We need a quadcopter drone with landing legs for our survey crews. They map building sites and inspect roofs and walls, flying waypoints by satellite fix and taking pictures straight down. The crews now wait days for a hired aircraft, so we want our own. Plan on 50 a year, and aim for a build cost of about €2,500 each without the camera.

It has to carry 0.5 kg, camera included, for 25 minutes. The camera is the one we already use: body 56 x 60 x 42 mm, a 42 mm lens standing out another 26 mm, 190 g, 12 V, four M3 holes on 30 x 40 mm. It sees 80 degrees corner to corner, and no part of the aircraft may show in the picture or shake it. We need position to a few centimetres, and the aircraft must notice a wall ahead of it. Our chargers are for six-cell 22.2 V lithium polymer packs. Ready to fly it should stay under 6 kg, and with the propellers off it must go into a 650 x 650 x 450 mm case.

Crews work outdoors, up to 40 °C and in light rain. They must be able to change the pack on site without tools. When someone has their hands near the propellers, the motors have to be dead in a way that doesn't depend on software. People also misjudge landings, so it should take a 500 mm drop onto its legs. I don't mind how or where the pieces are made, as long as the cost works at this volume.

## Design

**What the brief fixes**

Three load cases matter. Hover sets the battery and propellers. The 500 mm drop sets the arms: at a design mass of 4.4 kg it brings 4.4 x 9.81 x 0.5 = 21.6 J, or 5.4 J a leg. Changing the pack sets the layout of the body. Fifty a year rules out moulds that cost more than the parts they make.

**Rotors that fit the case**

Four motors on a 700 mm diagonal stand 495 mm apart and leave 63 mm between 17 inch (432 mm) propellers. With the propellers off, the aircraft is 567 mm square and 385 mm high. That fits the case with fixed arms, so folding joints would add play and weight for nothing.

I budget 550 W for hover, which takes 550 x 0.42 = 231 Wh of a 266 Wh pack. Hover power rises as the propeller shrinks: 15 inch ones would need about 550 x 17/15 = 623 W and fly 22 minutes.

Each propeller sits directly on its motor. At a hover speed of 62 turns a second and 80% efficiency, a motor gives 137 x 0.8 / (2π x 62) = 0.28 N m, against 0.35 rated. That is at 4.4 kg; the 5.4 kg I expect with payload takes 0.28 x 5.4/4.4 = 0.34, which leaves no real margin. The motors must be shown to stay cool enough at that load and 40 °C, or be a size larger. At 17 A a 330 rpm/V motor gives 9.55/330 x 17 = 0.49 N m for climbing. Two 4 x 13 x 5 ball bearings carry each shaft. Two propellers turn each way so that their torques cancel.

**Legs out of the picture**

Skids under the body would stand only about 280 mm apart, so the aircraft would tip over more easily, and their uprights would have to straddle the pack's way out at the side. I put a blade leg under each motor instead. The feet then stand on a 478 mm square, about 67 degrees off the lens's axis, where the camera needs 40.

The price is leverage. A foot's load bends the arm over 206 mm, from the foot to the outer end of the arm's root.

The legs are glass-filled nylon, 10 mm thick, milled from plate. Their recessed sides hold the radio antennas upright, which a metal leg would screen. A 10 mm rubber pad forms each foot.

**Arms that take the landing**

Each arm is a 30 x 1 mm round 6061 tube rolled to a 24 x 34 mm oval. Its section modulus is 709 mm³, against 639 for the round tube, from nearly the same metal. It yields at a foot load of 276 x 709 / 206 = 950 N. Carbon would save about 28 g an arm, but 200 special oval tubes a year don't suit the cost aim.

The tube is bonded and pinned into a milled root. At its tip, two milled 6061 clamp halves hold the motor above and the leg, in a fork, below, and a dowel keeps the motor upright.

**A box, not a plate**

At 950 N the root passes on 950 x 0.206 = 196 N m. One 2.7 mm plate, 100 mm wide, would see 196,000 / (100 x 2.7²/6) = 1,600 MPa. So the roots sit between two plates 50 mm apart, 1.5 mm below and 1.2 mm above. The moment becomes about 3.9 kN in the plane of each plate, or 1 kN on each of four M3 screws. Four folded channels close the box against twist.

The plates are laser-cut 6061. The lower one is also the heat sink for the four 40 A speed controllers, which are clamped to it on thermal pads.

**A pack that slides out sideways**

A pack under the canopy would mean opening the rain seal at every change. Mine is strapped to a tray that slides in two rails under the frame, onto a blind-mate connector rated 90 A for a peak of 4 x 17 = 68 A. A quarter turn of a latch frees it. I estimate 36 N to push it home and 54 N to pull it out.

The pack sits 22 mm behind the centre and the payload 72 mm ahead: 1.46 x 22 = 32 kg mm against 0.5 x 72 = 36.

**Keeping the rotors out of the sensors**

The camera's plate rests on four bellows of 0.8 N/mm. With about 0.22 kg on them it bounces at 19 Hz, far below the rotors' 62. The flight controller has its own softer set, also at 19 Hz.

The helical satellite antenna stands on the canopy, and the compass lies under a plastic dome, away from the power leads. A range finder looks out of the front wall.

**Shells at fifty a year**

Hull, belly cover and canopy are ASA, vacuum formed over raised tools and routed. Injection moulds would swamp the cost aim. Forming asks for draft, 3 degrees on the hull and 12 on the belly. Small ASA pieces with bosses or hollows are printed, which needs no tooling.

The canopy closes on a sponge cord, and foam tape seals each arm's window. Air enters and leaves below. With an estimated 40 W inside and a 3 l/s fan, it warms by 40 / (1.2 x 1,005 x 0.003) = 11 K.

**Wiring and the dead switch**

Motor leads run inside the arms, with keyed plugs at both ends. The power board feeds the controllers through MOSFETs in the plus rail. A switch in the left wall opens them through their gate controller, with no software in between, while the avionics keep their fix. Pulling the pack isolates everything.

**Assembly and repair**

The lower plate is fitted out first, then the hull goes over it, followed by the webs, arms, rails and payload. The upper plate comes down with its avionics already on, then the canopy, the belly and the pack. Propellers go on last.

To change an arm, the crew pulls out the pack, takes off canopy and belly, removes the root's screws, unplugs the leads and slides the arm out through its window.

**Check against the brief**

- Payload 0.5 kg: to be tested. I estimate 8.7 to 10.4 kg of full thrust, at least 1.6 times the loaded weight.
- 25 minutes: missed by my estimate, and still to be tested. It holds at 4.4 kg and 550 W. I expect the aluminium build to weigh about 4.9 kg, which needs some 650 W and gives 21 minutes, and less with the full payload. At 5.4 kg, 25 minutes take 550 x (5.4/4.4)^1.5 x 25/60 = 312 Wh, before the new feet and legs add their weight. So a pack with more than 35% extra energy at the same weight and size, still good for 68 A, must be found, at a higher price.
- Under 6 kg: to be weighed; about 5.4 kg expected with payload.
- Case: met, 567 x 567 x 385 mm in 650 x 650 x 450.
- Camera: its mounting and clear view are met. Sharpness is to be tested.
- Position and wall sensing: to be tested.
- Six-cell 22.2 V pack: met, but the crews can't charge it yet. The chargers' own leads don't fit the pack's blind-mate plug, so each aircraft needs a charging lead that does, and the pack a balance connection for its cells. Neither is in the model yet.
- 40 °C and light rain: to be tested. The drawer's mouth isn't sealed, and the motors are open.
- Pack change without tools: met. Each spare pack comes strapped to its own tray, complete with plug and front. The pull force is to be tested.
- Dead motors: missed. The switch cuts them without software, but the hand reaches it past the tips of the two left propellers, so those must first be stopped from the remote, which does rely on software. The switch must be made workable by hand, and only from outside the propellers' reach, both to stop and to arm, yet brushing a wall in flight must not trip it.
- 500 mm drop: missed. I estimate that the tubes start to bend for good at about 250 mm; from 500 mm the arms need changing. The pads must become sprung feet: at 5.4 kg a leg takes 6.6 J, and 20 mm of travel keeps its load to about 2 x 6.6 / 0.02 = 660 N, well under the tube's 950. Their weight can slow the legs' sway to hover speed, so the legs must be stiffened until they sway well above the 90 turns a second of full power; test both.
- Cost: not costed. Formed shells, aluminium in the frame and printed small parts serve it. Before release the parts and labour must be added up for 50 a year against the €2,500, with the richer pack and new feet included.

One more weak spot: I estimate that the legs sway at about 80 Hz. Hover stays below that, at 62 turns a second for 4.4 kg and 62 x √(5.4/4.4) = 69 for 5.4 kg, but a full-power climb at 90 passes through it. The stiffer legs must cure that too.

**Hands, landings and minutes still owed**

The safer switch, sprung feet on stiffer legs and richer pack aren't yet in the model that follows. All three hold up release: the first protects hands, and the brief asks for what the others bring.

design.py (build123d, millimetres) builds the pieces and their assembly, and ends with product, the parts list, where each made piece names the folder of its shop programs. Its other words: bodies: what moves as one, the first standing still; joins: how the copies of a body hold; joints: a tree, each at 0 in the pose drawn; after: joints that move first; holds_by: the pair that keeps a setting, or hand, or load; stops: copies that meet at the end of a range; cables: drawn only; order: each copy with the way it comes from, and how far; show: about six seconds of the product at work; comes_out: pulls right out; yearly: how many are made in a year; spec: the ratings, loads, sizes and flows of such a product; drives: what moves each axis; tools: tool points with their payload; balances: it walks, flies, swims or balances. Part 1 of 3:

FILE: design.py
"""Survey quadcopter, 700 mm X layout. +x is the front, +y the left side."""

import functools
from math import copysign, cos, pi, radians, sin, tan

from build123d import *


# ---- Layout. "Station" is a distance out along an arm, "level" a height above the floor.
MOTOR_STATION = 350
ARM_LEVEL = 218
ARM_ANGLES = (315, 135, 45, 225)  # rotors 1 to 4: front right, rear left, front left, rear right
BLADE_ANGLES = (217, 40, 324, 136)
QUARTERS = (0, 90, 180, 270)
THIRDS = (0, 120, 240)
SHEET, THIN_SHEET = 1.5, 1  # plates and trays; each is bent to a radius of its thickness
M3, M3_CORE, M3_CLEAR, M4_CORE = 3, 2.5, 3.4, 3.3
INSERT_D, INSERT_L, INSERT_HOLE = 4, 6, 7  # heat-set insert M3x6
CLINCH_HOLE, STANDOFF_L = 4.2, 8  # self-clinching M3 nuts and standoffs
TAPPING_D, TAPPING_PILOT, TAPPING_CLEAR, TAPPING_DEPTH = 2.2, 1.7, 2.6, 5.6  # tapping screws 2.2 x 6.5
WASHER_T = 0.5  # nylon washers M3
DOWEL_D, DOWEL_L, DOWEL_PRESS, DOWEL_SLIP = 3, 6, 2.98, 3.03  # ISO 2338 pins and their reamed holes
LEAD_IN = 0.5

TUBE_W, TUBE_H, TUBE_WALL = 24, 34, 1
TUBE_START, TIP_LOCK = 91, 369
GUIDE_STATION, GUIDE_T, GUIDE_SQUEEZE, PHASE_D = 99, 5, 0.5, 2.4  # a foam guide holds the motor's leads off the tube
TIP_PLUG, COAX_D, COAX_NOTCH = 358, 1.13, (2.5, 2)  # the motor's plug sits in a foam bung that shuts the tube

# ---- Arm root: two rings between the plates, joined by side walls; the tube is bonded in both and pinned in the inner one
ROOT_START, ROOT_END, ROOT_W, ROOT_H = 92, 132, 28, 50
RING_T, ROOT_WALL, ROOT_WALL_H, ROOT_R, ROOT_SCALLOP = 7, 1.5, 32, 3.2, (13, 5.5)
BOND_GAP, ROOT_SIDE, ROOT_THREAD, ROOT_DRILL = 0.2, 10, 8, 9
RINGS = (ROOT_START + RING_T / 2, ROOT_END - RING_T / 2)
ROOT_SCREWS = [(station, side) for station in RINGS for side in (-ROOT_SIDE, ROOT_SIDE)]

# ---- Arm socket: a sleeve on the tube that closes the hull's window
SOCKET_START = 139.5
COLLAR_END, SOCKET_END, COLLAR_W = 156.5, 232, 31
SLEEVE_W, SLEEVE_H, MOUTH_H, FLAT_BLEND = 30, 63, 45, 1.2
HEEL_START, HEEL_DROP = 151.5, 11
SOCKET_WALL, SOCKET_LAND, SOCKET_RAMP, SOCKET_RIB = 1, 4, 5, 8  # bonded at its mouth and on four ribs

# ---- Motor clamps; heights from the arm's axis
CLAMP_L, CLAMP_W, CLAMP_UP, CLAMP_DOWN = 47, 42, 21, 21.5
CLAMP_GAP, SADDLE_PLAY = 0.6, 0.2  # the halves close on the tube before they meet; their screws take 0.4 N m
SADDLE, DECK, CLAMP_THREAD = 7, 3, 9  # the lower half is tapped from both sides
CORNER_X, CORNER_Y = 20, 17.5
HEAD_NOTCH_R, HEAD_NOTCH, BOSS_NOTCH_R, BOSS_NOTCH = 3.7, 3.5, 4.5, 4
MOTOR_PCD, MOTOR_RELIEF = 25, 17  # motor base: 4 x M3 on a 25 circle
FORK_X, FORK_L, FORK_DEPTH, FORK_SLOT, CHEEK = -2, 26, 16, 10.1, 2.5
WAIST, WAIST_R = 16, 3.5
LEG_BOLTS, LEG_BOLT_DROP = (-10, 6), 10
TUBE_END = MOTOR_STATION + CLAMP_L / 2 - 1  # the sawn edge stays behind the clamp's face, away from the leads
MOTOR_LEVEL = ARM_LEVEL + CLAMP_UP

# ---- Motor guard; x from the motor's axis
GUARD_START, GUARD_WALL, GUARD_PLAY, GUARD_H, GUARD_CHIN = -25, 3, 0.3, 48, 7
GUARD_FLOOR, GUARD_SLOT, GUARD_BOSS_D, GUARD_RELIEF, GUARD_RIM = 2.4, 28, 8.4, 1.5, 4
GUARD_BEVEL = 2
CHANNEL_W, CHANNEL_DEPTH, CHANNEL_WALL = 10, 3.6, 2.4
GUARD_LEVEL = 193

# ---- Leg; x from the motor's axis
LEG_T, LEG_INNER, LEG_FOOT, LEG_TOP = 10, -19, 14, 33.5
LEG_RIM, LEG_RECESS, RECESS_START, RECESS_END, RECESS_R = 3, 4, 2.5, 164, 3
PAD_T = 10  # the tip of the leg is a rubber buffer, 70 Shore A
LEG_H = ARM_LEVEL - CLAMP_DOWN - PAD_T

# ---- Motor; heights from its base
MOTOR_D, BASE_D, BASE_H = 42.5, 41, 5.5
BELL_FOOT, BELL_TOP, BELL_MOUTH, SPOKE_TOP, HUB_D, MOTOR_H = 6.5, 28, 33, 31, 15, 40
SPOKE_ROOT, SPOKE_END, SPOKE_WINDOW, SPOKE_KNEE = 11, 23, 5, 15
SHAFT_D, PROP_SCREW_X = 4, 6  # propeller hub: 4 bore, 2 x M3 12 apart
TEETH, TOOTH_W, STATOR_D, STACK = 12, 4, 34, (9, 23)
MAGNETS, MAGNET_W, AIR_GAP, CAN_BORE = 14, 6.5, 0.4, 39
BEARING_D, BEARING_W, BEARING_SEATS, BEARING_TUBE = 13, 5, (2, 19), 16  # 624 bearings
LEAD_PITCH, LEAD_X = 2.8, 25.5

# ---- Propeller, 17 x 5.8 inch. Rows: radius, straight edge, full edge, thickness, fullness of the section
PROP_PITCH, PROP_HUB = 147, 6
BLADE = [(0, 8, -8, 6.6, 5), (12, 8, -8, 6.4, 4.5), (24, 8, -10, 5.2, 3), (36, 8.3, -15, 4.2, 2.3), (49, 8.8, -20.5, 3.6, 2), (63, 9, -24.5, 3.3, 2),
         (78, 9.2, -26.7, 3.1, 2), (94, 9.4, -26.5, 2.9, 2), (111, 9.6, -24.5, 2.7, 2), (129, 9.6, -22, 2.4, 2), (147, 9.4, -19, 2.2, 2),
         (165, 8.8, -16, 2, 2), (182, 7.8, -12.6, 1.7, 2), (199, 6.4, -8.6, 1.4, 2), (216, 4.6, -4.6, 1.1, 2)]
TWIST_START, TWIST_FULL, CAMBER = 12, 55, 0.035

# ---- Hull, canopy and belly cover are rounded squares about the same four corner centres
CORNER = 26.5
HULL_LEVEL, HULL_H, HULL_HALF, HULL_BEAD = 168, 86, 140.5, 11
HULL_DRAFT = 3  # for a raised forming tool
HULL_WALL, HATCH_HALF, HATCH_Y, HATCH_R, HATCH_PLAY = 1.4, 118, 105, 3.5, 1
WINDOW_PLAY, WINDOW_R = 0.6, 1.5
TAPE_W, TAPE_T, TAPE_SQUEEZE = 3, 5, 0.8  # foam tape inside the wall, round each arm
LENS_LEVEL, LENS_Y, LENS_D, LENS_END = 205, 12, 17, 144
PORT_LEVEL, PORT_W, PORT_H = 173.5, 13, 5
PORT_BODY = (22, 10, 11)
PANEL_X, SWITCH_LEVEL, SWITCH_D, LAMP_LEVEL, LAMP_D, PANEL_PLAY = 16, 204, 12, 226, 8, 0.2
PANEL_SEAL, PANEL_RISE = 1.5, 1.2  # rubber washers under their bezels, free and squeezed
HULL_TOP = HULL_LEVEL + HULL_H
GASKET_D, GASKET_HALF, GASKET_RISE = 4, 127.3, 0.7  # sponge cord glued into the eave; the hull presses it in

# heights from the canopy's rim
CANOPY_HALF, CANOPY_SLOPE, EAVE, EAVE_R, CANOPY_PEAK = 130.5, 33.5, 2, 2.5, 54
CANOPY_WALL = 1.2
CRATER_D, CRATER_FLOOR, CRATER_DRAFT, CREST_R, CRATER_R = 106.2, 43.5, 10, 3, 1
BOSS_X, BOSS_D, BOSS_TOP, BOSS_DRAFT, BOSS_BLEND, BOSS_EDGE = 98.5, 44.5, 50, 3, 6, 2
WELL_STATION, WELL_SIDE, WELL_D = 114, 7, 11
WELL_OUTSIDE, WELL_LEVEL, WELL_FLOOR = 18, 261, 2
CABLE_HOLE = 14
KEY_X, KEY_SIZE, KEY_DROP = -119, (6, 8), 5  # a tab that fits one notch of the hull's hatch
DOME_D, DOME_FLAT, DOME_SKIRT, DOME_H = 104, 48, 6.5, 14.5
DOME_WALL, DOME_BORE, DOME_SCREW_R, DOME_SEAL = 1.6, 92, 49, 111  # sealant fills the crater up to its crest, so that rain runs off
MAST_D, MAST_H = 42.5, 18.5
MAST_BORE, MAST_BORE_H, MAST_SCREW_R, SMA_HOLE = 27, 14.5, 17, 6.5  # SMA bulkhead jack
SEAL_D, SEAL_DEPTH, SEAL_CORD, MAST_SEAL = 22.2, 1.2, 1.5, 19  # O-ring 19 x 1.5
SMA_D, SMA_PITCH = 6.35, 0.706  # SMA thread, 1/4-36
ANTENNA_D, ANTENNA_H = 27.5, 62.5
FITTING_UP, FITTING_T, RING_D, RING_BORE, HUB_R = 30, 8, 24.5, 17, 6.5  # FITTING_UP: along the rear slope
LOBE_GAP_R, LOBE_HEEL, LOBE_KNEE, LOBE_TIP = 15, (9, 10.5), (15, 12.3), (36, 5.5)
LOBE_SCREW_R, WEB_W, WEB_T, RIB_W = 24, 3, 1.2, 1.1  # webs and ribs make it one piece

BELLY_LEVEL, BELLY_HALF, BELLY_DRAFT, BELLY_R, BELLY_WALL = 117.5, 110, 12, 12, 1.15
BELLY_LIP, FLANGE_R = 1.5, 2
FAN_X, FAN, FAN_T, FAN_PITCH = -82.5, 35, 10, 29  # it blows at the lower plate; the air leaves round the lens
VENT_PITCH, VENT_LENGTHS, VENT_W, COVER_HOLE = 8, (21, 31, 31, 21), 6, 4
BLOCK_R, BLOCK_W, BLOCK_H, BLOCK_WALL, BLOCK_GLUE = 106, 20, 10, 2.4, 0.1  # about the corner centres
BELLY_GAP = 0.5  # the flange seats on the blocks, clear of the hull's formed rim
BLOCK_LEVEL = HULL_LEVEL - BELLY_GAP
BELLY_H = BLOCK_LEVEL - BELLY_LEVEL

LOWER_TOP = ARM_LEVEL - ROOT_H / 2
LOWER_LEVEL = LOWER_TOP - SHEET
UPPER_LEVEL = ARM_LEVEL + ROOT_H / 2
UPPER_T = 1.2
UPPER_TOP = UPPER_LEVEL + UPPER_T
LOWER_EDGES = [  # front, left, rear and right, each as seen in its own quarter
    [(109, -86), (100, -62), (110, -46), (130, -20), (130, 20), (110, 46), (100, 62), (109, 86)],
    [(109, -86), (102, -66), (119, -56), (119, -44), (100, -38), (100, 10), (124, 15), (124, 29), (119, 56), (102, 66), (109, 86)],
    [(109, -86), (100, -62), (100, 62), (109, 86)],
    [(109, -86), (102, -66), (119, -56), (127, -42), (127, -3), (100, -3), (100, 38), (119, 44), (119, 56), (102, 66), (109, 86)]]
LOWER_EYE, LOWER_WINDOWS = 52, [(76, 26, 18, 34), (76, -26, 18, 34)]  # x, y, length, width, in each quarter
LOBE_WINDOWS = [(113, 0, 20, 18), (-35.5, 109.5, 13, 13)]
WAY, WAY_UPPER, TRIM_T, TRIM_LIP = (22, 50), 46, 0.8, 1.5  # windows that cables pass, and their edge trim
UPPER_EDGE, UPPER_EYE = [(104, -83), (99, -72), (99, 72), (104, 83)], 50
UPPER_WINDOWS = [(WAY_UPPER, 0, *WAY), (66, 39, 28, 18), (66, -39, 28, 18)]
WEB_X, WEB_L, WEB_FLANGE, WEB_SCREW_X, WEB_SCREW_Y = 87, 131, 12, 94, (-59, 0, 59)  # four channels close the plates into a box
WEB_WAY, WEB_HOLE, WEB_HOLE_Y = (28, 64), 22, 49
PLATE_R, WINDOW_CORNER = 6, 4
PILLAR_D, PILLAR_THREAD, PILLAR_DRILL = 6, 8, 10.5
HULL_PILLARS = [(x, y) for x in (-50, 50) for y in (-113, 113)]
HULL_PILLAR_L = HULL_TOP - HULL_WALL - LOWER_TOP
POST_L = WELL_LEVEL - UPPER_TOP

# ---- Power
ESC_X, ESC_SIZE, ESC_PAD, ESC_PAD_T = 56, (25.2, 55.6, 11.3), (24, 44), 2
MR30, MR30_PITCH = (12, 16, 5), 3.5  # three-pole plug for each motor
HAT_IN, HAT_W, HAT_SCREW, HAT_END, PAD_SQUEEZE = 28, 14, 23, 28, 0.45
HAT_H = ESC_SIZE[2] + ESC_PAD_T - PAD_SQUEEZE
HAT_SCREW_L = 4  # it ends flush with its clinch nut, since the battery's straps slide past below
BOARD, BOARD_T, BOARD_R, BOARD_HOLE, BOARD_HOLE_D = 76, 1.6, 3, 33, 3.2
BOARD_LEVEL = LOWER_LEVEL + STANDOFF_L
BOARD_TOP = BOARD_LEVEL + BOARD_T
OUTLET, XT60, XT60_PITCH, XT60_HOLE = (30, -19), (8.2, 15.6, 24), 7.2, 4.5
FEED_X, FEED_Y, FEED_HOLE = -32, 5.5, 4.4  # where the main leads are soldered
LOOM_SOCKETS, LOOM_PINS, LOOM_PITCH, LOOM_H = [(32, 16), (32, 0)], (6, 2), 2, 8  # JST-PH; 5 V and 12 V can't be swapped
STOP_SOCKET, STOP_PINS = (5, 33), 3  # JST-PH, for the safety switch

# ---- Battery drawer: the pack is strapped to its tray on the bench, and slides in from the left onto its connector
PACK_X, PACK, PACK_PAD, PACK_BOOT, BOOT_RISE = -22, (75, 190, 58), 2, (20, 7, 7), 7
TRAY_HALF, TRAY_GAP, TRAY_NOSE, TRAY_TAB, TRAY_DROP, TRAY_LEAD = 46, 4.5, 127, 44, 18, 5
NOSE_W = 70  # the tray's nose carries the front and its pull, so it tapers gently and has no window
TRAY_WINDOWS = [(-74, 56, 18), (-31, 68, 56), (31, 68, 56), (74, 56, 18)]  # y, width, length
TAB_SCREW, TAB_SCREW_DROP, LINER, LINER_HOLE = 14, 10.5, (44, 13), 7
TRAY_LEVEL = LOWER_LEVEL - TRAY_GAP - SHEET
TRAY_STOP = -PACK[1] / 2 - GUIDE_T
STRAP_Y, STRAP_W, STRAP_T, STRAP_SLOT = 76, 20, 1.5, (2.5, 23)
RAIL_FACE, RAIL_W, RAIL_H, RAIL_L, RAIL_BOSS = 42.5, 5.4, 8, 204, 8
GROOVE, GROOVE_DEPTH, RAIL_ROOF, RAIL_LAND, RAIL_RAMP = 1.9, 3.9, 1, 12, 12  # the groove narrows to a land at each strap
PLUG, BLADES, INLET, INLET_SHROUD, INLET_SCREW = (36, 10, 13), (22, 8, 8), (36, 13, 23), (19, 8, 5), 14.5
INLET_Y = TRAY_STOP - SHEET - PLUG[1] - INLET[1] / 2
MOUTH_Y, MOUTH_PLAY, MOUTH_R, FRONT_HALF, FRONT_WALL = 96, 1, 5.5, 46.5, 1.2
FRONT_TOP = TRAY_LEVEL + SHEET + STRAP_T
PULL_END, PULL_H, PULL_T, PULL_EYE = 164, 34, 4, 20
LATCH_BAR, LATCH_START, LATCH_END, LATCH_SCREWS, LATCH_PAD_LEVEL = 8, 103, 142.3, (108, 119), 181
WING_W, WING_L, WING_T, WING_H, WING_FIN = 14, 24, 4.8, 16, 4
PIVOT_D, PIVOT_L, PIVOT_THREAD, PIVOT_DEPTH = 5, 6, 4, 8  # shoulder screw 5 x 6, M4
LATCH_LEVEL = LOWER_TOP + LATCH_BAR / 2
PULL_TOP = LATCH_LEVEL - WING_L - 2 * MOUTH_PLAY  # the pull lies as near the rails and the plug as the latch allows

# ---- Avionics and payload
DAMPER_D, DAMPER_H, DAMPER_THREAD = 10, 15, 5
FC_DAMPER, FC_TRAY, FC_SIZE = (42, 48), 60, (54, 39, 17)  # it bounces at 19 Hz and rocks under 30; the rotors hover at 62
FC_LEVEL = UPPER_TOP + DAMPER_H + SHEET
UNIT_STATION, RTK_SIZE, RADIO_SIZE, RECEIVER_SIZE, COAX_PORT = 75, (30, 44, 12), (28, 52, 11), (18, 32, 7), 11
DIPOLE_X, DIPOLE_LEVEL, DIPOLE_T, DIPOLE_FEED, TELEMETRY_DIPOLE, CONTROL_DIPOLE = -8, 115, 0.4, (4, 6, 2.4), (10, 79), (9, 35)  # upright in the legs' recesses
PUCK_D, PUCK_H, BUZZER_D, BUZZER_H = 50, 11, 22, 9
LIDAR_X, LIDAR_SIZE, LIDAR_SCREW = 123, (22, 48, 24), 15
CAMERA_X, CAMERA_SIZE, CAMERA_LENS, CAMERA_SCREWS = 72, (56, 60, 42), (42, 26), (30, 40)
PAYLOAD_DAMPERS, PAYLOAD_PLATE, PAYLOAD_EAR, PAYLOAD_ARM, PAYLOAD_EYE, LENS_HOLE = (64, 82), (40, 50), 20, 12, 26, 56
BUSH_D, BUSH_FOOT, BUSH_NECK, BUSH_BORE, BUSH_H, BUSH_LIP, BUSH_TRAVEL = 16, 9, 14, 11, 14, 2, 3  # the payload rests on four bellows; posts through them limit its travel
PAYLOAD_LEVEL = LOWER_LEVEL - BUSH_TRAVEL - BUSH_LIP - SHEET
PAYLOAD_POST_L = LOWER_LEVEL - PAYLOAD_LEVEL + BUSH_H
POST_WASHER_D, POST_WASHER = 16, 1  # wider than the payload plate's holes: the stop in a hard landing

UP = (Align.CENTER, Align.CENTER, Align.MIN)
DOWN = (Align.CENTER, Align.CENTER, Align.MAX)


def polar(r, angle):
    return r * cos(radians(angle)), r * sin(radians(angle))


def turned(points, angles):
    """The points, repeated at each angle about z."""
    return [(x * cos(radians(a)) - y * sin(radians(a)), x * sin(radians(a)) + y * cos(radians(a))) for a in angles for x, y in points]


def corners(dx, dy, x=0):
    return [(x + i * dx / 2, j * dy / 2) for i in (-1, 1) for j in (-1, 1)]


CORNER_SCREWS = corners(2 * CORNER_X, 2 * CORNER_Y)
MOTOR_SCREWS = [polar(MOTOR_PCD / 2, 45 + a) for a in QUARTERS]
WELLS = turned([(WELL_STATION, WELL_SIDE)], ARM_ANGLES)
DOME_SCREWS = [polar(DOME_SCREW_R, a) for a in THIRDS]
MAST_SCREWS = [polar(MAST_SCREW_R, a) for a in THIRDS]
LOBE_SCREWS = [polar(LOBE_SCREW_R, a) for a in THIRDS]
HAT_SCREWS = turned([(ESC_X - HAT_SCREW, 0), (ESC_X + HAT_SCREW, 0)], QUARTERS)
BOARD_SCREWS = corners(2 * BOARD_HOLE, 2 * BOARD_HOLE)
WEB_SCREWS = turned([(WEB_SCREW_X, y) for y in WEB_SCREW_Y], QUARTERS)
FRAME_SCREWS = turned(ROOT_SCREWS, ARM_ANGLES)
REAR_RAIL_SCREWS = [FRAME_SCREWS[5], FRAME_SCREWS[12]]  # the rear rail shares a screw with each rear arm
RAIL_REACH = PACK_X - REAR_RAIL_SCREWS[0][0]
FRONT_RAIL_SCREWS = [(PACK_X + RAIL_REACH, y) for y in (WEB_SCREW_X, -WEB_SCREW_X)]  # the front rail hangs from the side webs
WEB_HOLES = [*WEB_SCREW_Y, PACK_X + RAIL_REACH, -PACK_X - RAIL_REACH]
FAN_SCREWS = corners(FAN_PITCH, FAN_PITCH, FAN_X)
FC_DAMPERS = corners(*FC_DAMPER)
CAMERA_DAMPERS = corners(*PAYLOAD_DAMPERS, CAMERA_X)
UNIT_SCREWS = [(LIDAR_X, -LIDAR_SCREW), (LIDAR_X, LIDAR_SCREW), *((PACK_X, y) for y in LATCH_SCREWS)]
INLET_SCREWS = [(PACK_X + x, INLET_Y) for x in (-INLET_SCREW, INLET_SCREW)]
BLOCKS = [Rot(0, 0, a) * Pos(CORNER, CORNER) * Rot(0, 0, 45) * Pos(BLOCK_R, 0) for a in QUARTERS]
COVER_SCREWS = [(place.position.X, place.position.Y) for place in BLOCKS]
FITTING_SEAT = Pos(-CANOPY_HALF, 0, EAVE) * Rot(0, -CANOPY_SLOPE, 0) * Pos(FITTING_UP, 0, 0)


def on_hull(angle, side, level):
    """A place on a flat of the hull's wall, in the hull's coordinates, with z out of the wall and y up it."""
    rise = level - HULL_LEVEL
    return Rot(0, 0, angle + 90) * Pos(side, -HULL_HALF + rise * tan(radians(HULL_DRAFT)), rise) * Rot(90 - HULL_DRAFT, 0, 0)


PORT_SEAT = on_hull(270, 0, PORT_LEVEL)
SWITCH_SEAT = on_hull(90, -PANEL_X, SWITCH_LEVEL)
LAMP_SEAT = on_hull(90, -PANEL_X, LAMP_LEVEL)
LATCH_PAD_SEAT = on_hull(90, -PACK_X, LATCH_PAD_LEVEL)


def rounded_square(half, z=0, flat=CORNER):
    with BuildSketch(Plane.XY.offset(z)) as outline:
        RectangleRounded(2 * half, 2 * half, half - flat)
    return outline.sketch


def oval(width, height, x):
    """A flat oval across an arm."""
    with BuildSketch(Plane.YZ.offset(x)) as outline:
        SlotOverall(height, width, rotation=90)
    return outline.sketch


def at_height(shapes, z):
    return [s for s in shapes if abs(s.bounding_box().min.Z - z) < 0.01 and s.bounding_box().size.Z < 0.01]


# ======== Arms


def make_arm_root():
    """Origin: the aircraft's centre line at the arm's axis. Both faces of each ring lie open, so the epoxy's fillets can be seen."""
    length, between = ROOT_END - ROOT_START, ROOT_END - ROOT_START - 2 * RING_T
    with BuildPart() as root:
        with BuildSketch(Plane.YZ.offset(ROOT_START)):
            Rectangle(ROOT_W, ROOT_H)
            SlotOverall(TUBE_H + 2 * BOND_GAP, TUBE_W + 2 * BOND_GAP, rotation=90, mode=Mode.SUBTRACT)
        extrude(amount=length)
        chamfer(root.faces().sort_by(Axis.X)[-1].inner_wires()[0].edges(), LEAD_IN)
        with Locations((ROOT_START + length / 2, 0, 0)):
            with Locations((0, 0, -ROOT_H / 2), (0, 0, ROOT_H / 2)):
                Box(between, ROOT_W, ROOT_H - ROOT_WALL_H, mode=Mode.SUBTRACT)
                Box(length, ROOT_SCALLOP[0], 2 * ROOT_SCALLOP[1], mode=Mode.SUBTRACT)
        with BuildSketch():
            with Locations((ROOT_START + length / 2, 0)):
                RectangleRounded(between, ROOT_W - 2 * ROOT_WALL, ROOT_R)
        extrude(amount=ROOT_H, both=True, mode=Mode.SUBTRACT)
        with Locations([(x, y, z) for x, y in ROOT_SCREWS for z in (-ROOT_H / 2, ROOT_H / 2)]):
            Cylinder(M3 / 2, 2 * ROOT_THREAD, mode=Mode.SUBTRACT)
            Cylinder(M3_CORE / 2, 2 * ROOT_DRILL, mode=Mode.SUBTRACT)
        with Locations((RINGS[0], 0, 0)):
            Cylinder(DOWEL_PRESS / 2, ROOT_H, mode=Mode.SUBTRACT)
    return root.part


def socket_form(inset):
    """The sleeve's outside (inset 0) or inside as a solid: a tapering oval with a flat above and below."""
    with BuildPart() as form:
        loft([oval(SLEEVE_W - 2 * inset, height - 2 * inset, x).face() for height, x in ((SLEEVE_H, COLLAR_END), (MOUTH_H, SOCKET_END))], ruled=True)
        Box(2 * SOCKET_END, COLLAR_W, ROOT_H - 2 * inset, mode=Mode.INTERSECT)
        fillet([e for e in at_height(form.edges(), ROOT_H / 2 - inset) if e.geom_type != GeomType.LINE], FLAT_BLEND)
    return form.part


def make_arm_socket():
    """Origin: the aircraft's centre line at the arm's axis."""
    bore, land = (TUBE_W + 2 * BOND_GAP, TUBE_H + 2 * BOND_GAP), SOCKET_END - SOCKET_LAND
    with BuildPart() as room:
        add(socket_form(SOCKET_WALL))
        extrude(room.faces().sort_by(Axis.X)[0], amount=COLLAR_END - SOCKET_START)
        ramp = [oval(2 * SLEEVE_W, 3 * SLEEVE_H, SOCKET_START - 1), oval(SLEEVE_W, MOUTH_H, land - SOCKET_RAMP), oval(TUBE_W, TUBE_H, land)]
        loft([section.face() for section in ramp], ruled=True, mode=Mode.INTERSECT)
        with BuildSketch(Plane.YZ.offset(SOCKET_START)):
            Rectangle(COLLAR_W, SOCKET_WALL)
            Rectangle(SOCKET_WALL, ROOT_H)
        extrude(amount=SOCKET_RIB, mode=Mode.SUBTRACT)
    with BuildPart() as socket:
        add(socket_form(0))
        with BuildSketch(Plane.YZ.offset(SOCKET_START)):
            Rectangle(COLLAR_W, ROOT_H)
        extrude(amount=COLLAR_END - SOCKET_START)
        with Locations((HEEL_START, 0, -ROOT_H / 2)):  # the heel stands just clear of the hull
            Box(COLLAR_END - HEEL_START, COLLAR_W, HEEL_DROP, align=(Align.MIN, Align.CENTER, Align.MAX))
            with Locations((SOCKET_WALL, 0, 0)):
                Box(COLLAR_END - HEEL_START, COLLAR_W - 2 * SOCKET_WALL, HEEL_DROP, align=(Align.MIN, Align.CENTER, Align.MAX), mode=Mode.SUBTRACT)
        chamfer(socket.faces().sort_by(Axis.X)[0].edges(), 0.3)
        add(room.part, mode=Mode.SUBTRACT)
        extrude(oval(*bore, SOCKET_START), amount=SOCKET_END, mode=Mode.SUBTRACT)
        chamfer(socket.faces().sort_by(Axis.X)[-1].inner_wires()[0].edges(), LEAD_IN)
    return socket.part


def make_arm_tube():
    """Origin: its inner end."""
    with BuildPart() as tube:
        with BuildSketch(Plane.YZ):
            SlotOverall(TUBE_H, TUBE_W, rotation=90)
            SlotOverall(TUBE_H - 2 * TUBE_WALL, TUBE_W - 2 * TUBE_WALL, rotation=90, mode=Mode.SUBTRACT)
        extrude(amount=TUBE_END - TUBE_START)
        with Locations((RINGS[0] - TUBE_START, 0, 0), (TIP_LOCK - TUBE_START, 0, 0)):  # reamed in one jig: their pins set the motor upright
            Cylinder(DOWEL_SLIP / 2, TUBE_H, mode=Mode.SUBTRACT)
        with Locations((TIP_LOCK - TUBE_START, 0, 0)):
            Cylinder(M3_CLEAR / 2, TUBE_H, align=DOWN, mode=Mode.SUBTRACT)
    return tube.part


def make_lead_guide():
    """Slipped over the leads from the side where they hang out of the tube, then pushed into its end."""
    grip = 2 * (GUIDE_SQUEEZE - TUBE_WALL)
    with BuildPart() as guide:
        with BuildSketch():
            SlotOverall(TUBE_H + grip, TUBE_W + grip)
            with Locations((0, -1.5 * LEAD_PITCH)):
                Rectangle(PHASE_D, TUBE_W, align=(Align.CENTER, Align.MIN), mode=Mode.SUBTRACT)
        extrude(amount=GUIDE_T)
    return guide.part


def make_plug_holder():
    """Stretched over the socket of the arm's leads, then pushed into the tube's tip. The notch passes the antenna's lead."""
    grip = 2 * (GUIDE_SQUEEZE - TUBE_WALL)
    with BuildPart() as holder:
        with BuildSketch():
            SlotOverall(TUBE_H + grip, TUBE_W + grip)
            Rectangle(MR30[2] - GUIDE_SQUEEZE, MR30[0] - GUIDE_SQUEEZE, mode=Mode.SUBTRACT)
            with Locations((0, (TUBE_W + grip) / 2)):
                Rectangle(*COAX_NOTCH, align=(Align.CENTER, Align.MAX), mode=Mode.SUBTRACT)
        extrude(amount=GUIDE_T)
    return holder.part


def clamp_half(way, height, notch_r, notch, hole):
    """A deck on two saddles, above (way 1) or below (way -1) the tube. Origin: where the arm's and the motor's axes cross."""
    with BuildPart() as half:
        with BuildSketch(Plane.XY.offset(way * CLAMP_GAP / 2)):
            Rectangle(CLAMP_L, CLAMP_W)
        extrude(amount=way * (height - CLAMP_GAP / 2))
        Box(CLAMP_L - 2 * SADDLE, CLAMP_W, 2 * (height - DECK), mode=Mode.SUBTRACT)
        extrude(oval(TUBE_W + SADDLE_PLAY, TUBE_H, 0), amount=CLAMP_L, both=True, mode=Mode.SUBTRACT)
        with BuildSketch(Plane.XY.offset(way * height)):
            with Locations([(x + copysign(notch_r, x), y + copysign(notch_r, y)) for x, y in CORNER_SCREWS]):
                RectangleRounded(4 * notch_r, 4 * notch_r, notch_r)
        extrude(amount=-way * notch, mode=Mode.SUBTRACT)
        with Locations(CORNER_SCREWS):
            Cylinder(hole / 2, 2 * height, mode=Mode.SUBTRACT)
    return half.part


def make_upper_clamp():
    with BuildPart() as clamp:
        add(clamp_half(1, CLAMP_UP, HEAD_NOTCH_R, HEAD_NOTCH, M3_CLEAR))
        with Locations((0, 0, CLAMP_UP)):
            Hole(MOTOR_RELIEF / 2, DECK)
            with Locations(MOTOR_SCREWS):
                Hole(M3_CLEAR / 2, DECK)
            with Locations((TIP_LOCK - MOTOR_STATION, 0)):
                Hole(DOWEL_PRESS / 2, CLAMP_UP)
    return clamp.part


def make_lower_clamp():
    with BuildPart() as clamp:
        add(clamp_half(-1, CLAMP_DOWN, BOSS_NOTCH_R, BOSS_NOTCH, M3))
        with BuildSketch():  # between the saddles the deck is little wider than the fork
            with Locations((0, -CLAMP_W / 2), (0, CLAMP_W / 2)):
                RectangleRounded(CLAMP_L - 2 * SADDLE, CLAMP_W - WAIST, WAIST_R)
        extrude(amount=-CLAMP_DOWN, mode=Mode.SUBTRACT)
        with BuildSketch(Plane.XY.offset(-CLAMP_DOWN)):  # the fork for the leg
            with Locations((FORK_X, 0)):
                Rectangle(FORK_L, FORK_SLOT + 2 * CHEEK)
                Rectangle(FORK_L, FORK_SLOT, mode=Mode.SUBTRACT)
        extrude(amount=-FORK_DEPTH)
        with BuildSketch(Plane.XZ):
            with Locations([(x, -CLAMP_DOWN - LEG_BOLT_DROP) for x in LEG_BOLTS]):
                Circle(M3_CLEAR / 2)
        extrude(amount=CLAMP_W, both=True, mode=Mode.SUBTRACT)
        with Locations((TIP_LOCK - MOTOR_STATION, 0, 0)):
            Cylinder(M3 / 2, CLAMP_DOWN, align=DOWN, mode=Mode.SUBTRACT)
    return clamp.part


def make_motor_guard():
    """Origin: its underside on the motor's axis. The channel in the outer wall takes the motor's leads."""
    end, side = CLAMP_L / 2 + GUARD_PLAY, CLAMP_W / 2 + GUARD_PLAY
    boss_top = ARM_LEVEL - CLAMP_DOWN + BOSS_NOTCH - GUARD_LEVEL
    from_x = (Align.MIN, Align.CENTER)
    with BuildPart() as guard:
        with BuildSketch() as plan:
            with Locations((GUARD_START, 0)):
                Rectangle(end + GUARD_WALL - GUARD_START, 2 * (side + GUARD_WALL), align=from_x)
            with Locations((end, 0)):
                RectangleRounded(2 * (CHANNEL_DEPTH + CHANNEL_WALL), CHANNEL_W + 2 * GUARD_WALL, GUARD_WALL + 1)
            fillet([v for v in plan.vertices() if abs(v.Y) > side], 0.8)
        extrude(amount=GUARD_H)
        with BuildSketch(Plane.YZ):
            with Locations((-side - GUARD_WALL, 0), (side + GUARD_WALL, 0)):
                RegularPolygon(GUARD_BEVEL, 4)
        extrude(amount=CLAMP_L, both=True, mode=Mode.SUBTRACT)
        with BuildSketch(Plane.YZ.offset(GUARD_START + GUARD_RIM)) as relief:  # the walls are thinner behind their rims
            with Locations((0, boss_top + 1)):
                Rectangle(2 * (side + GUARD_RELIEF), GUARD_H - GUARD_RIM - boss_top, align=(Align.CENTER, Align.MIN))
            chamfer(relief.vertices(), GUARD_WALL)
        extrude(amount=end - GUARD_START - GUARD_RIM, mode=Mode.SUBTRACT)
        with BuildSketch(Plane.XZ) as relief:
            with Locations((0, boss_top + 1)):
                Rectangle(end + GUARD_RELIEF, GUARD_H - GUARD_RIM - boss_top, align=(Align.MIN, Align.MIN))
            chamfer(relief.vertices(), GUARD_WALL)
        extrude(amount=side - GUARD_RELIEF, both=True, mode=Mode.SUBTRACT)
        with BuildSketch(Plane.XY.offset(GUARD_FLOOR)):
            with Locations((GUARD_START, 0)):
                Rectangle(end - GUARD_START, 2 * side, align=from_x)
        extrude(amount=GUARD_H, mode=Mode.SUBTRACT)
        with BuildSketch():
            with Locations((GUARD_START, 0)):
                Rectangle(end - GUARD_START, GUARD_SLOT, align=from_x)
            with Locations((end, 0)):
                RectangleRounded(2 * CHANNEL_DEPTH, CHANNEL_W, 1)
        extrude(amount=GUARD_H, mode=Mode.SUBTRACT)
        with Locations(CORNER_SCREWS):
            Cylinder(GUARD_BOSS_D / 2, boss_top, align=UP)
            Cylinder(M3_CLEAR / 2, boss_top, align=UP, mode=Mode.SUBTRACT)
        with BuildSketch(Plane.XZ):
            Polygon((end - 1, -1), (end + GUARD_CHIN, -1), (end + GUARD_CHIN, GUARD_CHIN), align=None)
        extrude(amount=CLAMP_W, both=True, mode=Mode.SUBTRACT)
    return guard.part


def leg_outline(inset=0, start=0, end=LEG_H):
    """The leg's side as (x, height): upright inside, tapering outside."""
    outer = lambda z: LEG_INNER + LEG_FOOT + (LEG_TOP - LEG_FOOT) * z / LEG_H - inset
    return [(LEG_INNER + inset, start), (outer(start), start), (outer(end), end), (LEG_INNER + inset, end)]


def make_leg():
    """Lies flat: y runs up the leg from its foot."""
    with BuildPart() as leg:
        with BuildSketch():
            Polygon(*leg_outline(), align=None)
            with Locations([(x, LEG_H - LEG_BOLT_DROP) for x in LEG_BOLTS]):
                Circle(M3_CLEAR / 2, mode=Mode.SUBTRACT)
        extrude(amount=LEG_T / 2, both=True)
        for face in (-LEG_T / 2, LEG_T / 2):
            with BuildSketch(Plane.XY.offset(face)) as recess:
                Polygon(*leg_outline(LEG_RIM, RECESS_START, RECESS_END), align=None)
                fillet(recess.vertices(), RECESS_R)
            extrude(amount=LEG_RECESS, both=True, mode=Mode.SUBTRACT)
    return leg.part


def make_foot_pad():
    with BuildPart() as pad:
        with BuildSketch():
            RectangleRounded(LEG_FOOT, LEG_T, 1)
        extrude(amount=PAD_T)
    return pad.part


# ======== Drives


def make_motor_stator():
    with BuildPart() as stator:
        Cylinder(BASE_D / 2, BASE_H, align=UP)
        with Locations((0, 0, 0)):
            with PolarLocations(BASE_D / 2, 8, 22.5):  # air inlets
                Box(8, 5, 4, mode=Mode.SUBTRACT)
        with Locations((BASE_D / 2 - 2, 0, 0.5)):  # boot over the three leads
            Box(LEAD_X + 3.3 - BASE_D / 2, 3 * LEAD_PITCH + 0.6, 3.5, align=(Align.MIN, Align.CENTER, Align.MIN))
        Cylinder(BEARING_TUBE / 2, BEARING_SEATS[1] + BEARING_W, align=UP)
        with BuildSketch(Plane.XY.offset(STACK[0])):
            Circle(STATOR_D / 2)
            Circle(STATOR_D / 2 - 1, mode=Mode.SUBTRACT)
            with PolarLocations(STATOR_D / 2, TEETH, 180 / TEETH):
                Rectangle(4, 2.5, mode=Mode.SUBTRACT)
            with PolarLocations(STATOR_D / 4 + 3, TEETH):
                Rectangle(STATOR_D / 2 - 7, TOOTH_W / 2)
        extrude(amount=STACK[1] - STACK[0])
        with BuildSketch(Plane.XY.offset(STACK[0] - 1.5)):  # windings
            with PolarLocations(STATOR_D / 4 + 3, TEETH):
                RectangleRounded(STATOR_D / 2 - 8.5, TOOTH_W, 1.2)
        extrude(amount=STACK[1] - STACK[0] + 3)
        Cylinder(BEARING_D / 2 - 1.5, MOTOR_H, align=UP, mode=Mode.SUBTRACT)
        with Locations((0, 0, BEARING_SEATS[0] + BEARING_W)):
            Cylinder(BEARING_D / 2, MOTOR_H, align=DOWN, mode=Mode.SUBTRACT)
        with Locations((0, 0, BEARING_SEATS[1])):
            Cylinder(BEARING_D / 2, MOTOR_H, align=UP, mode=Mode.SUBTRACT)
        with Locations(MOTOR_SCREWS):
            Cylinder(M3 / 2, BASE_H, align=UP, mode=Mode.SUBTRACT)
    return stator.part


def make_motor_bearing():
    with BuildPart() as bearing:
        with BuildSketch():
            Circle(BEARING_D / 2)
            Circle(SHAFT_D / 2 + 0.02, mode=Mode.SUBTRACT)
        extrude(amount=BEARING_W)
    return bearing.part


def make_motor_bell():
    r = MOTOR_D / 2
    with BuildPart() as bell:
        with BuildSketch(Plane.XY.offset(BELL_TOP - 1)):  # three forked spokes
            with PolarLocations(0, 3, 90):
                Polygon((0, -SPOKE_ROOT / 2 + 1.5), (r, -SPOKE_END / 2), (r, SPOKE_END / 2), (0, SPOKE_ROOT / 2 - 1.5), align=None)
            with PolarLocations(r - 1, 3, 90):
                RectangleRounded(r - 3, SPOKE_WINDOW + 1, 2.5, mode=Mode.SUBTRACT)
            with PolarLocations(HUB_D / 2 + 2, 3, 90):
                Circle(0.9, mode=Mode.SUBTRACT)
        extrude(amount=SPOKE_TOP - BELL_TOP + 1)
        with BuildSketch(Plane.XZ):
            Polygon((0, 0), (r - 0.2, 0), (r - 0.2, BELL_TOP + 0.5), (SPOKE_KNEE, SPOKE_TOP), (0, SPOKE_TOP), align=None)
        revolve(mode=Mode.INTERSECT)
        with BuildSketch(Plane.XZ):  # can, hub, shaft and retaining clip
            Polygon((CAN_BORE / 2, BELL_FOOT), (r, BELL_FOOT), (r, BELL_TOP), (BELL_MOUTH / 2, BELL_TOP), (BELL_MOUTH / 2, BELL_TOP - 2), (CAN_BORE / 2, BELL_TOP - 2), align=None)
            clip, seat = BEARING_SEATS[0] - 0.05, BEARING_SEATS[1] + BEARING_W + 0.05
            Polygon((0, clip - 1.2), (3.5, clip - 1.2), (3.5, clip), (SHAFT_D / 2, clip), (SHAFT_D / 2, seat), (3.3, seat), (3.3, BELL_TOP - 1), (HUB_D / 2, BELL_TOP - 1),
                    (HUB_D / 2, MOTOR_H), (SHAFT_D / 2, MOTOR_H), (SHAFT_D / 2, MOTOR_H + PROP_HUB - 0.5), (0, MOTOR_H + PROP_HUB - 0.5), align=None)
        revolve()
        with BuildSketch(Plane.XY.offset(STACK[0])):
            with PolarLocations(STATOR_D / 2 + AIR_GAP, MAGNETS):
                Rectangle((CAN_BORE - STATOR_D) / 2, MAGNET_W, align=(Align.MIN, Align.CENTER))
        extrude(amount=STACK[1] - STACK[0])
        with Locations((0, 0, MOTOR_H)):
            Cylinder(PROP_SCREW_X + M3, MOTOR_H - SPOKE_TOP - 1, align=DOWN)
            with Locations((-PROP_SCREW_X, 0), (PROP_SCREW_X, 0)):
                Hole(M3 / 2, 7)
    return bell.part


def blade_section(row, side, hand):
    """An aerofoil across the blade. hand 1: the straight edge leads; -1: the full edge leads."""
    r, straight, full, thick, fullness = row
    share = min(max((r - TWIST_START) / (TWIST_FULL - TWIST_START), 0), 1)
    share = share * share * (3 - 2 * share)
    slope = hand * share * PROP_PITCH / (2 * pi * max(r, TWIST_FULL))
    pivot = 0 if hand > 0 else 0.6 * full
    points = []
    for k in range(16):
        c, s = side * cos(k * pi / 8), sin(k * pi / 8)
        y = (straight + full) / 2 + (straight - full) / 2 * copysign(abs(c) ** (2 / fullness), round(c, 9))
        z = copysign(abs(round(s, 9)) ** (2 / fullness), s) * thick / 2 * (1 + 0.4 * share * hand * c)
        points.append(Vector(side * r, side * y, PROP_HUB / 2 + z + slope * (y - pivot) + share * CAMBER * (straight - full) * s * s))
    points.append(points[0])
    way = lambda k, back, on: (points[k + on] - points[k - back]) / (back + on)
    skins = [(k, way(k, k % 8 // 4, 1), way(k + 4, 1, (k + 4) % 8 // 4)) for k in (0, 4, 8, 12)]  # upper and lower skin meet at the mould's parting
    return Face(Wire([Edge.make_spline(points[k:k + 5], [start, end], parameters=list(range(5)), scale=False) for k, start, end in skins]))


def propeller(hand):
    with BuildPart() as prop:
        loft([blade_section(row, -1, hand) for row in BLADE[:0:-1]] + [blade_section(row, 1, hand) for row in BLADE])
        Cylinder(PROP_SCREW_X + M3 + 1, 2, align=DOWN, mode=Mode.SUBTRACT)
        with Locations((0, 0, PROP_HUB)):
            Cylinder(PROP_SCREW_X + M3 + 1, 2, align=UP, mode=Mode.SUBTRACT)
            Hole(SHAFT_D / 2 + 0.03, PROP_HUB + 1)
            with Locations((-PROP_SCREW_X, 0), (PROP_SCREW_X, 0)):
                Hole(M3_CLEAR / 2 - 0.1, PROP_HUB + 1)
    return prop.part


def make_propeller_ccw():
    return propeller(1)


def make_propeller_cw():
    return propeller(-1)


# ======== Shells. The top and the arms' windows are sealed against rain; the cooling air comes and goes below.


@functools.cache
def hull_form(inset, below=0):
    with BuildPart() as form:
        extrude(rounded_square(HULL_HALF - inset + below * tan(radians(HULL_DRAFT)), -below), amount=HULL_H - inset + below, taper=HULL_DRAFT)
        fillet(form.faces().sort_by(Axis.Z)[-1].edges(), HULL_BEAD - inset)
    return form.part


def hatch():
    """With a notch for each corner of the upper plate, and one for the canopy's key."""
    with BuildSketch() as opening:
        add(rounded_square(HATCH_HALF))
        Rectangle(2 * HULL_HALF, 2 * HATCH_Y, mode=Mode.INTERSECT)
        fillet([v for v in opening.vertices() if abs(v.Y) > HATCH_Y - 0.1], HATCH_R)
        for angle in (45, -45):
            RectangleRounded(2 * (ROOT_END + HATCH_PLAY), ROOT_W + 6 * HATCH_PLAY, HATCH_R, rotation=angle)
        with Locations((KEY_X + HATCH_R, 0)):
            RectangleRounded(KEY_SIZE[0] + 2 * (HATCH_PLAY + HATCH_R), KEY_SIZE[1] + 4 * HATCH_PLAY, HATCH_R)
    return opening.sketch


def drawer_mouth():
    """The notch in the hull's left wall for the drawer and its latch, as (x, height above the rim)."""
    with BuildSketch() as mouth:
        with Locations((PACK_X, 0)):
            RectangleRounded(2 * (FRONT_HALF + MOUTH_PLAY), 2 * (FRONT_TOP + MOUTH_PLAY - HULL_LEVEL), WINDOW_R)
            RectangleRounded(LATCH_BAR + 2 * MOUTH_PLAY, 2 * (LOWER_TOP + LATCH_BAR + MOUTH_PLAY - HULL_LEVEL), WINDOW_R)
    return mouth.sketch

def make_hull():
    """Origin: the middle of its lower rim."""
    with BuildPart() as hull:
        add(hull_form(0))
        add(hull_form(HULL_WALL, 1), mode=Mode.SUBTRACT)
        extrude(hatch(), amount=HULL_H, mode=Mode.SUBTRACT)
        with Locations([(x, y, HULL_H) for x, y in HULL_PILLARS]):
            Hole(M3_CLEAR / 2, 2 * HULL_WALL)
        with BuildSketch(*[Plane.YZ.rotated((0, 0, a)) for a in ARM_ANGLES]):
            with Locations((0, ARM_LEVEL - HULL_LEVEL)):
                RectangleRounded(COLLAR_W + 2 * WINDOW_PLAY, ROOT_H + 2 * WINDOW_PLAY, WINDOW_R)
        extrude(amount=COLLAR_END, mode=Mode.SUBTRACT)
        with BuildSketch(Plane.YZ):
            with Locations([(y, LENS_LEVEL - HULL_LEVEL) for y in (-LENS_Y, LENS_Y)]):
                Circle(LENS_D / 2 + WINDOW_PLAY)
        extrude(amount=LENS_END, mode=Mode.SUBTRACT)
        with BuildSketch(Plane.XZ):
            with Locations((0, PORT_LEVEL - HULL_LEVEL)):
                RectangleRounded(PORT_W, PORT_H, WINDOW_R)
        extrude(amount=LENS_END, mode=Mode.SUBTRACT)
        extrude(Plane.XZ * drawer_mouth(), amount=LENS_END, dir=(0, 1, 0), mode=Mode.SUBTRACT)
        for seat, d in ((SWITCH_SEAT, SWITCH_D), (LAMP_SEAT, LAMP_D)):
            with Locations(seat):
                Hole((d + PANEL_PLAY) / 2, 2 * HULL_WALL)
    return hull.part


def make_window_seal():
    """In the hull's coordinates, round the front left arm."""
    with BuildPart() as seal:
        with BuildSketch(Plane.YZ.rotated((0, 0, 45))):
            with Locations((0, ARM_LEVEL - HULL_LEVEL)):
                Rectangle(COLLAR_W + 2 * (TAPE_W - TAPE_SQUEEZE), ROOT_H + 2 * (TAPE_W - TAPE_SQUEEZE))
                Rectangle(COLLAR_W - 2 * TAPE_SQUEEZE, ROOT_H - 2 * TAPE_SQUEEZE, mode=Mode.SUBTRACT)
        extrude(amount=COLLAR_END)
        add(hull_form(HULL_WALL, 1), mode=Mode.INTERSECT)
        add(hull_form(HULL_WALL + TAPE_T), mode=Mode.SUBTRACT)
    return seal.part


@functools.cache
def canopy_form(inset, below=0):
    """The canopy's outside (inset 0) or inside as a solid: a cone from the rounded square, a crater and a boss."""
    slope = radians(CANOPY_SLOPE)
    eave = EAVE - inset * tan((pi / 2 - slope) / 2)
    peak = CANOPY_HALF - (CANOPY_PEAK - EAVE) / tan(slope)
    floor, top = CRATER_FLOOR - inset, BOSS_TOP - inset
    with BuildPart() as form:
        loft([rounded_square(CANOPY_HALF - inset, eave).face(), rounded_square(peak, CANOPY_PEAK - inset / cos(slope), 1).face()], ruled=True)
        extrude(rounded_square(CANOPY_HALF - inset, -below), amount=eave + below)
        fillet(at_height(form.edges(), eave), EAVE_R - inset)
        with BuildSketch(Plane.XY.offset(floor)):
            Circle(CRATER_D / 2 + inset * tan(radians(45 - CRATER_DRAFT / 2)))
        extrude(amount=CANOPY_PEAK, taper=-CRATER_DRAFT, mode=Mode.SUBTRACT)
        fillet([e for e in form.edges() if e.bounding_box().min.Z > floor + 2], CREST_R - inset)
        fillet(at_height(form.edges(), floor), CRATER_R + inset)
        with BuildPart() as boss:
            rim = BOSS_D / 2 - inset * tan(radians(45 - BOSS_DRAFT / 2))
            with Locations(Pos(BOSS_X, 0, top) * Rot(0, 0, 180)):
                Cone(rim + (top - EAVE - 1) * tan(radians(BOSS_DRAFT)), rim, top - EAVE - 1, align=DOWN)
            fillet(at_height(boss.edges(), top), BOSS_EDGE - inset)
        on_boss = lambda e: all(((e @ t).X - BOSS_X) ** 2 + (e @ t).Y ** 2 < (BOSS_D / 2 + 4) ** 2 for t in (0, 0.5, 1))
        fillet([e for e in form.edges() if on_boss(e) and e.bounding_box().max.Z < top - 2 * BOSS_EDGE], BOSS_BLEND + inset)
    return form.part


def make_canopy():
    """Origin: the middle of its rim."""
    with BuildPart() as canopy:
        add(canopy_form(0))
        add(canopy_form(CANOPY_WALL, 1), mode=Mode.SUBTRACT)
        with BuildSketch():
            with Locations(WELLS):
                Circle(WELL_D / 2)
            with Locations((0, 0), (BOSS_X, 0)):
                Circle(CABLE_HOLE / 2)
            with Locations(DOME_SCREWS):
                Circle(TAPPING_CLEAR / 2)
            with Locations([(BOSS_X + x, y) for x, y in MAST_SCREWS]):
                Circle(M3_CLEAR / 2)
        extrude(amount=CANOPY_PEAK, mode=Mode.SUBTRACT)
        with Locations([FITTING_SEAT * Pos(x, y) for x, y in LOBE_SCREWS]):
            Cylinder(TAPPING_CLEAR / 2, 4 * CANOPY_WALL, mode=Mode.SUBTRACT)
    return canopy.part


def make_screw_well():
    """A cup glued under the canopy. Origin: its underside; x points along the arm."""
    with BuildPart() as well:
        Cylinder(WELL_OUTSIDE / 2, CANOPY_PEAK / 2, align=UP)
        add(Pos(-WELL_STATION, -WELL_SIDE, HULL_TOP - WELL_LEVEL) * Rot(0, 0, -45) * canopy_form(CANOPY_WALL, 1), mode=Mode.INTERSECT)
        with Locations((0, 0, WELL_FLOOR)):
            Cylinder(WELL_D / 2, CANOPY_PEAK, align=UP, mode=Mode.SUBTRACT)
            Hole(M3_CLEAR / 2, WELL_FLOOR)
    return well.part


def make_canopy_key():
    """Glued under the canopy's rear slope, so that the compass faces one way only. Origin: its underside."""
    with BuildPart() as key:
        Box(*KEY_SIZE, CANOPY_PEAK / 2, align=UP)
        chamfer(at_height(key.edges(), 0), 2 * LEAD_IN)
        add(Pos(-KEY_X, 0, KEY_DROP) * canopy_form(CANOPY_WALL, KEY_DROP + 1), mode=Mode.INTERSECT)
    return key.part


DOME_RISE = 2 * (DOME_H - DOME_SKIRT) / (DOME_D - DOME_FLAT)
DOME_OUTSIDE = [(DOME_FLAT / 2, DOME_H), (DOME_D / 2, DOME_SKIRT), (DOME_D / 2, 0)]
DOME_INSIDE = [(DOME_BORE / 2, 0), (DOME_BORE / 2, DOME_H - DOME_WALL - DOME_RISE * (DOME_BORE - DOME_FLAT) / 2), (DOME_FLAT / 2, DOME_H - DOME_WALL)]


def make_dome():
    with BuildPart() as dome:
        with BuildSketch(Plane.XZ):
            Polygon((0, DOME_H), *DOME_OUTSIDE, *DOME_INSIDE, (0, DOME_H - DOME_WALL), align=None)
        revolve()
        with Locations(DOME_SCREWS):
            Cylinder(TAPPING_PILOT / 2, TAPPING_DEPTH, align=UP, mode=Mode.SUBTRACT)
    return dome.part


def make_dome_seal():
    """In the canopy's coordinates."""
    with BuildPart() as seal:
        with BuildSketch(Plane.XY.offset(CRATER_FLOOR - 1)):
            Circle(DOME_SEAL / 2)
            Circle(DOME_D / 2, mode=Mode.SUBTRACT)
        extrude(amount=DOME_SKIRT + 1)
        add(canopy_form(0), mode=Mode.SUBTRACT)
    return seal.part


def make_three_lobed_fitting():
    half = [LOBE_TIP, LOBE_KNEE, LOBE_HEEL]
    with BuildPart() as fitting:
        with BuildSketch():
            with PolarLocations(0, 3):
                Polygon(*half, *[(x, -y) for x, y in half[::-1]], align=None)
            Circle(LOBE_GAP_R, mode=Mode.SUBTRACT)
            Circle(RING_D / 2)
            Circle(RING_BORE / 2, mode=Mode.SUBTRACT)
            RegularPolygon(HUB_R, 3)
            with PolarLocations(RING_BORE / 2, 3):
                Rectangle(RING_D - RING_BORE - 1, RIB_W)
        extrude(amount=FITTING_T)
        with PolarLocations(0, 3):
            Box(LOBE_GAP_R + 1, WEB_W, WEB_T, align=(Align.MIN, Align.CENTER, Align.MIN))
        with Locations(LOBE_SCREWS):
            Cylinder(TAPPING_PILOT / 2, TAPPING_DEPTH, align=UP, mode=Mode.SUBTRACT)
    return fitting.part


def make_antenna_base():
    with BuildPart() as base:
        Cylinder(MAST_D / 2, MAST_H, align=UP)
        chamfer(base.edges().filter_by(GeomType.CIRCLE), 0.3)
        Cylinder(MAST_BORE / 2, MAST_BORE_H, align=UP, mode=Mode.SUBTRACT)
        with Locations((0, 0, MAST_H)):
            CounterBoreHole(SMA_HOLE / 2, SEAL_D / 2, SEAL_DEPTH)
        with Locations(MAST_SCREWS):
            Cylinder(M3 / 2, PILLAR_THREAD, align=UP, mode=Mode.SUBTRACT)
            Cylinder(M3_CORE / 2, PILLAR_DRILL, align=UP, mode=Mode.SUBTRACT)
    return base.part


def make_canopy_gasket():
    with BuildPart() as gasket:
        with BuildSketch(Plane.XZ):
            with Locations((GASKET_HALF, GASKET_RISE)):
                Circle(GASKET_D / 2)
        sweep(path=rounded_square(GASKET_HALF, GASKET_RISE).wire())
    return gasket.part


@functools.cache
def belly_form(inset, brim):
    """The bowl's outside (inset 0) or inside as a solid, under a flat brim of that half width."""
    rim = BELLY_H - BELLY_WALL + inset
    with BuildPart() as form:
        extrude(rounded_square(BELLY_HALF - inset * tan(radians(45 - BELLY_DRAFT / 2)), inset), amount=rim - inset, taper=-BELLY_DRAFT)
        fillet(at_height(form.edges(), inset), BELLY_R - inset)
        extrude(rounded_square(brim, rim), amount=10)
        fillet(max(at_height(form.faces(), rim), key=lambda f: f.area).inner_wires()[0].edges(), FLANGE_R + inset)
    return form.part


def belly_outline():
    """The flange follows the hull, and stands out at the rear as a finger grip."""
    with BuildSketch() as outline:
        with Locations((-BELLY_LIP / 2, 0)):
            RectangleRounded(2 * HULL_HALF + BELLY_LIP, 2 * HULL_HALF, HULL_HALF - CORNER)
    return outline.sketch


def drawer_plan(grow):
    """What the drawer's front takes of the belly, seen from above."""
    with BuildSketch() as plan:
        with Locations((PACK_X, MOUTH_Y - grow)):
            RectangleRounded(2 * (FRONT_HALF + grow), PULL_END - MOUTH_Y, MOUTH_R + grow, align=(Align.CENTER, Align.MIN))
    return plan.sketch


VENTS = [(FAN_X + (k - (len(VENT_LENGTHS) - 1) / 2) * VENT_PITCH, length) for k, length in enumerate(VENT_LENGTHS)]


def make_belly_cover():
    """Origin: the middle of its underside."""
    with BuildPart() as cover:
        add(belly_form(0, HULL_HALF + 10))
        add(belly_form(BELLY_WALL, HULL_HALF + 20), mode=Mode.SUBTRACT)
        extrude(belly_outline(), amount=BELLY_H + 1, mode=Mode.INTERSECT)
        with BuildSketch():
            with Locations((CAMERA_X, 0)):
                Circle(LENS_HOLE / 2)
            for x, length in VENTS:
                with Locations((x, 0)):
                    SlotOverall(length, VENT_W, rotation=90)
            with Locations(FAN_SCREWS):
                Circle(M3_CLEAR / 2)
        extrude(amount=2 * BELLY_WALL, mode=Mode.SUBTRACT)
        extrude(drawer_plan(MOUTH_PLAY), amount=BELLY_H, mode=Mode.SUBTRACT)
        with Locations([(x, y, BELLY_H) for x, y in COVER_SCREWS]):
            Hole(COVER_HOLE / 2, BELLY_WALL)
    return cover.part


def make_cover_block():
    """Glued inside the hull's rim, with the cover as its jig. Origin: under its insert; x points at the wall."""
    back, nose = HULL_HALF - HULL_WALL - CORNER - BLOCK_GLUE, INSERT_D / 2 + BLOCK_WALL
    with BuildPart() as block:
        with BuildSketch():
            Polygon((-nose, -nose), (back - BLOCK_R, -BLOCK_W / 2 - 1), (back - BLOCK_R, BLOCK_W / 2 + 1), (-nose, nose), align=None)
        extrude(amount=BLOCK_H)
        with Locations((-BLOCK_R, 0)):
            Cone(back, back - BLOCK_H * tan(radians(HULL_DRAFT)), BLOCK_H, rotation=(0, 0, 180), align=UP, mode=Mode.INTERSECT)
        Cylinder(INSERT_D / 2, BLOCK_H, align=UP, mode=Mode.SUBTRACT)
    return block.part


# ======== Centre frame


def make_lower_plate():
    with BuildPart() as plate:
        with BuildSketch() as plan:
            Polygon(*[point for edge, a in zip(LOWER_EDGES, QUARTERS) for point in turned(edge, [a])], align=None)
            fillet(plan.vertices(), WINDOW_CORNER)
            RectangleRounded(LOWER_EYE, LOWER_EYE, WINDOW_CORNER, mode=Mode.SUBTRACT)
            for x, y, length, width in LOWER_WINDOWS:
                with Locations([Rot(0, 0, a) * Pos(x, y) for a in QUARTERS]):
                    RectangleRounded(length, width, PLATE_R, mode=Mode.SUBTRACT)
            for x, y, length, width in LOBE_WINDOWS:
                with Locations((x, y)):
                    RectangleRounded(length, width, WINDOW_CORNER, mode=Mode.SUBTRACT)
            with Locations((PACK_X, INLET_Y)):
                RectangleRounded(INLET_SHROUD[0] + 1, INLET_SHROUD[1] + 1, 1, mode=Mode.SUBTRACT)
            with Locations(FRAME_SCREWS + WEB_SCREWS + FRONT_RAIL_SCREWS + HULL_PILLARS + CAMERA_DAMPERS + UNIT_SCREWS + INLET_SCREWS):
                Circle(M3_CLEAR / 2, mode=Mode.SUBTRACT)
            with Locations(HAT_SCREWS + BOARD_SCREWS):
                Circle(CLINCH_HOLE / 2, mode=Mode.SUBTRACT)
        extrude(amount=SHEET)
    return plate.part


def make_upper_plate():
    with BuildPart() as plate:
        with BuildSketch() as plan:
            Polygon(*turned(UPPER_EDGE, QUARTERS), align=None)
            fillet(plan.vertices(), WINDOW_CORNER)
            Circle(UPPER_EYE / 2, mode=Mode.SUBTRACT)
            for x, y, length, width in UPPER_WINDOWS:
                with Locations([Rot(0, 0, a) * Pos(x, y) for a in QUARTERS]):
                    RectangleRounded(length, width, WINDOW_CORNER, mode=Mode.SUBTRACT)
            with Locations(FRAME_SCREWS + WEB_SCREWS + FC_DAMPERS):
                Circle(M3_CLEAR / 2, mode=Mode.SUBTRACT)
            with Locations(WELLS):  # flush studs, so that an arm slides out under the plate
                Circle(M3 / 2, mode=Mode.SUBTRACT)
        extrude(amount=UPPER_T)
    return plate.part


def web_windows():
    """As (height from the web's middle, y)."""
    with BuildSketch() as windows:
        RectangleRounded(*WEB_WAY, WINDOW_CORNER)
        with Locations((0, -WEB_HOLE_Y), (0, WEB_HOLE_Y)):
            Circle(WEB_HOLE / 2)
    return windows.sketch


def make_frame_web():
    """A channel with its flanges outward. Origin: the middle of its back."""
    back, flange = THIN_SHEET / 2, (ROOT_H - THIN_SHEET) / 2
    with BuildPart() as web:
        extrude(bent_strip(Plane.XZ, [(WEB_FLANGE, -flange), (back, -flange), (back, flange), (WEB_FLANGE, flange)], THIN_SHEET), amount=WEB_L / 2, both=True)
        extrude(Rot(0, 90, 0) * web_windows(), amount=THIN_SHEET, both=True, mode=Mode.SUBTRACT)
        with Locations([(WEB_SCREW_X - WEB_X, y) for y in WEB_HOLES]):
            Cylinder(CLINCH_HOLE / 2, ROOT_H, mode=Mode.SUBTRACT)
    return web.part
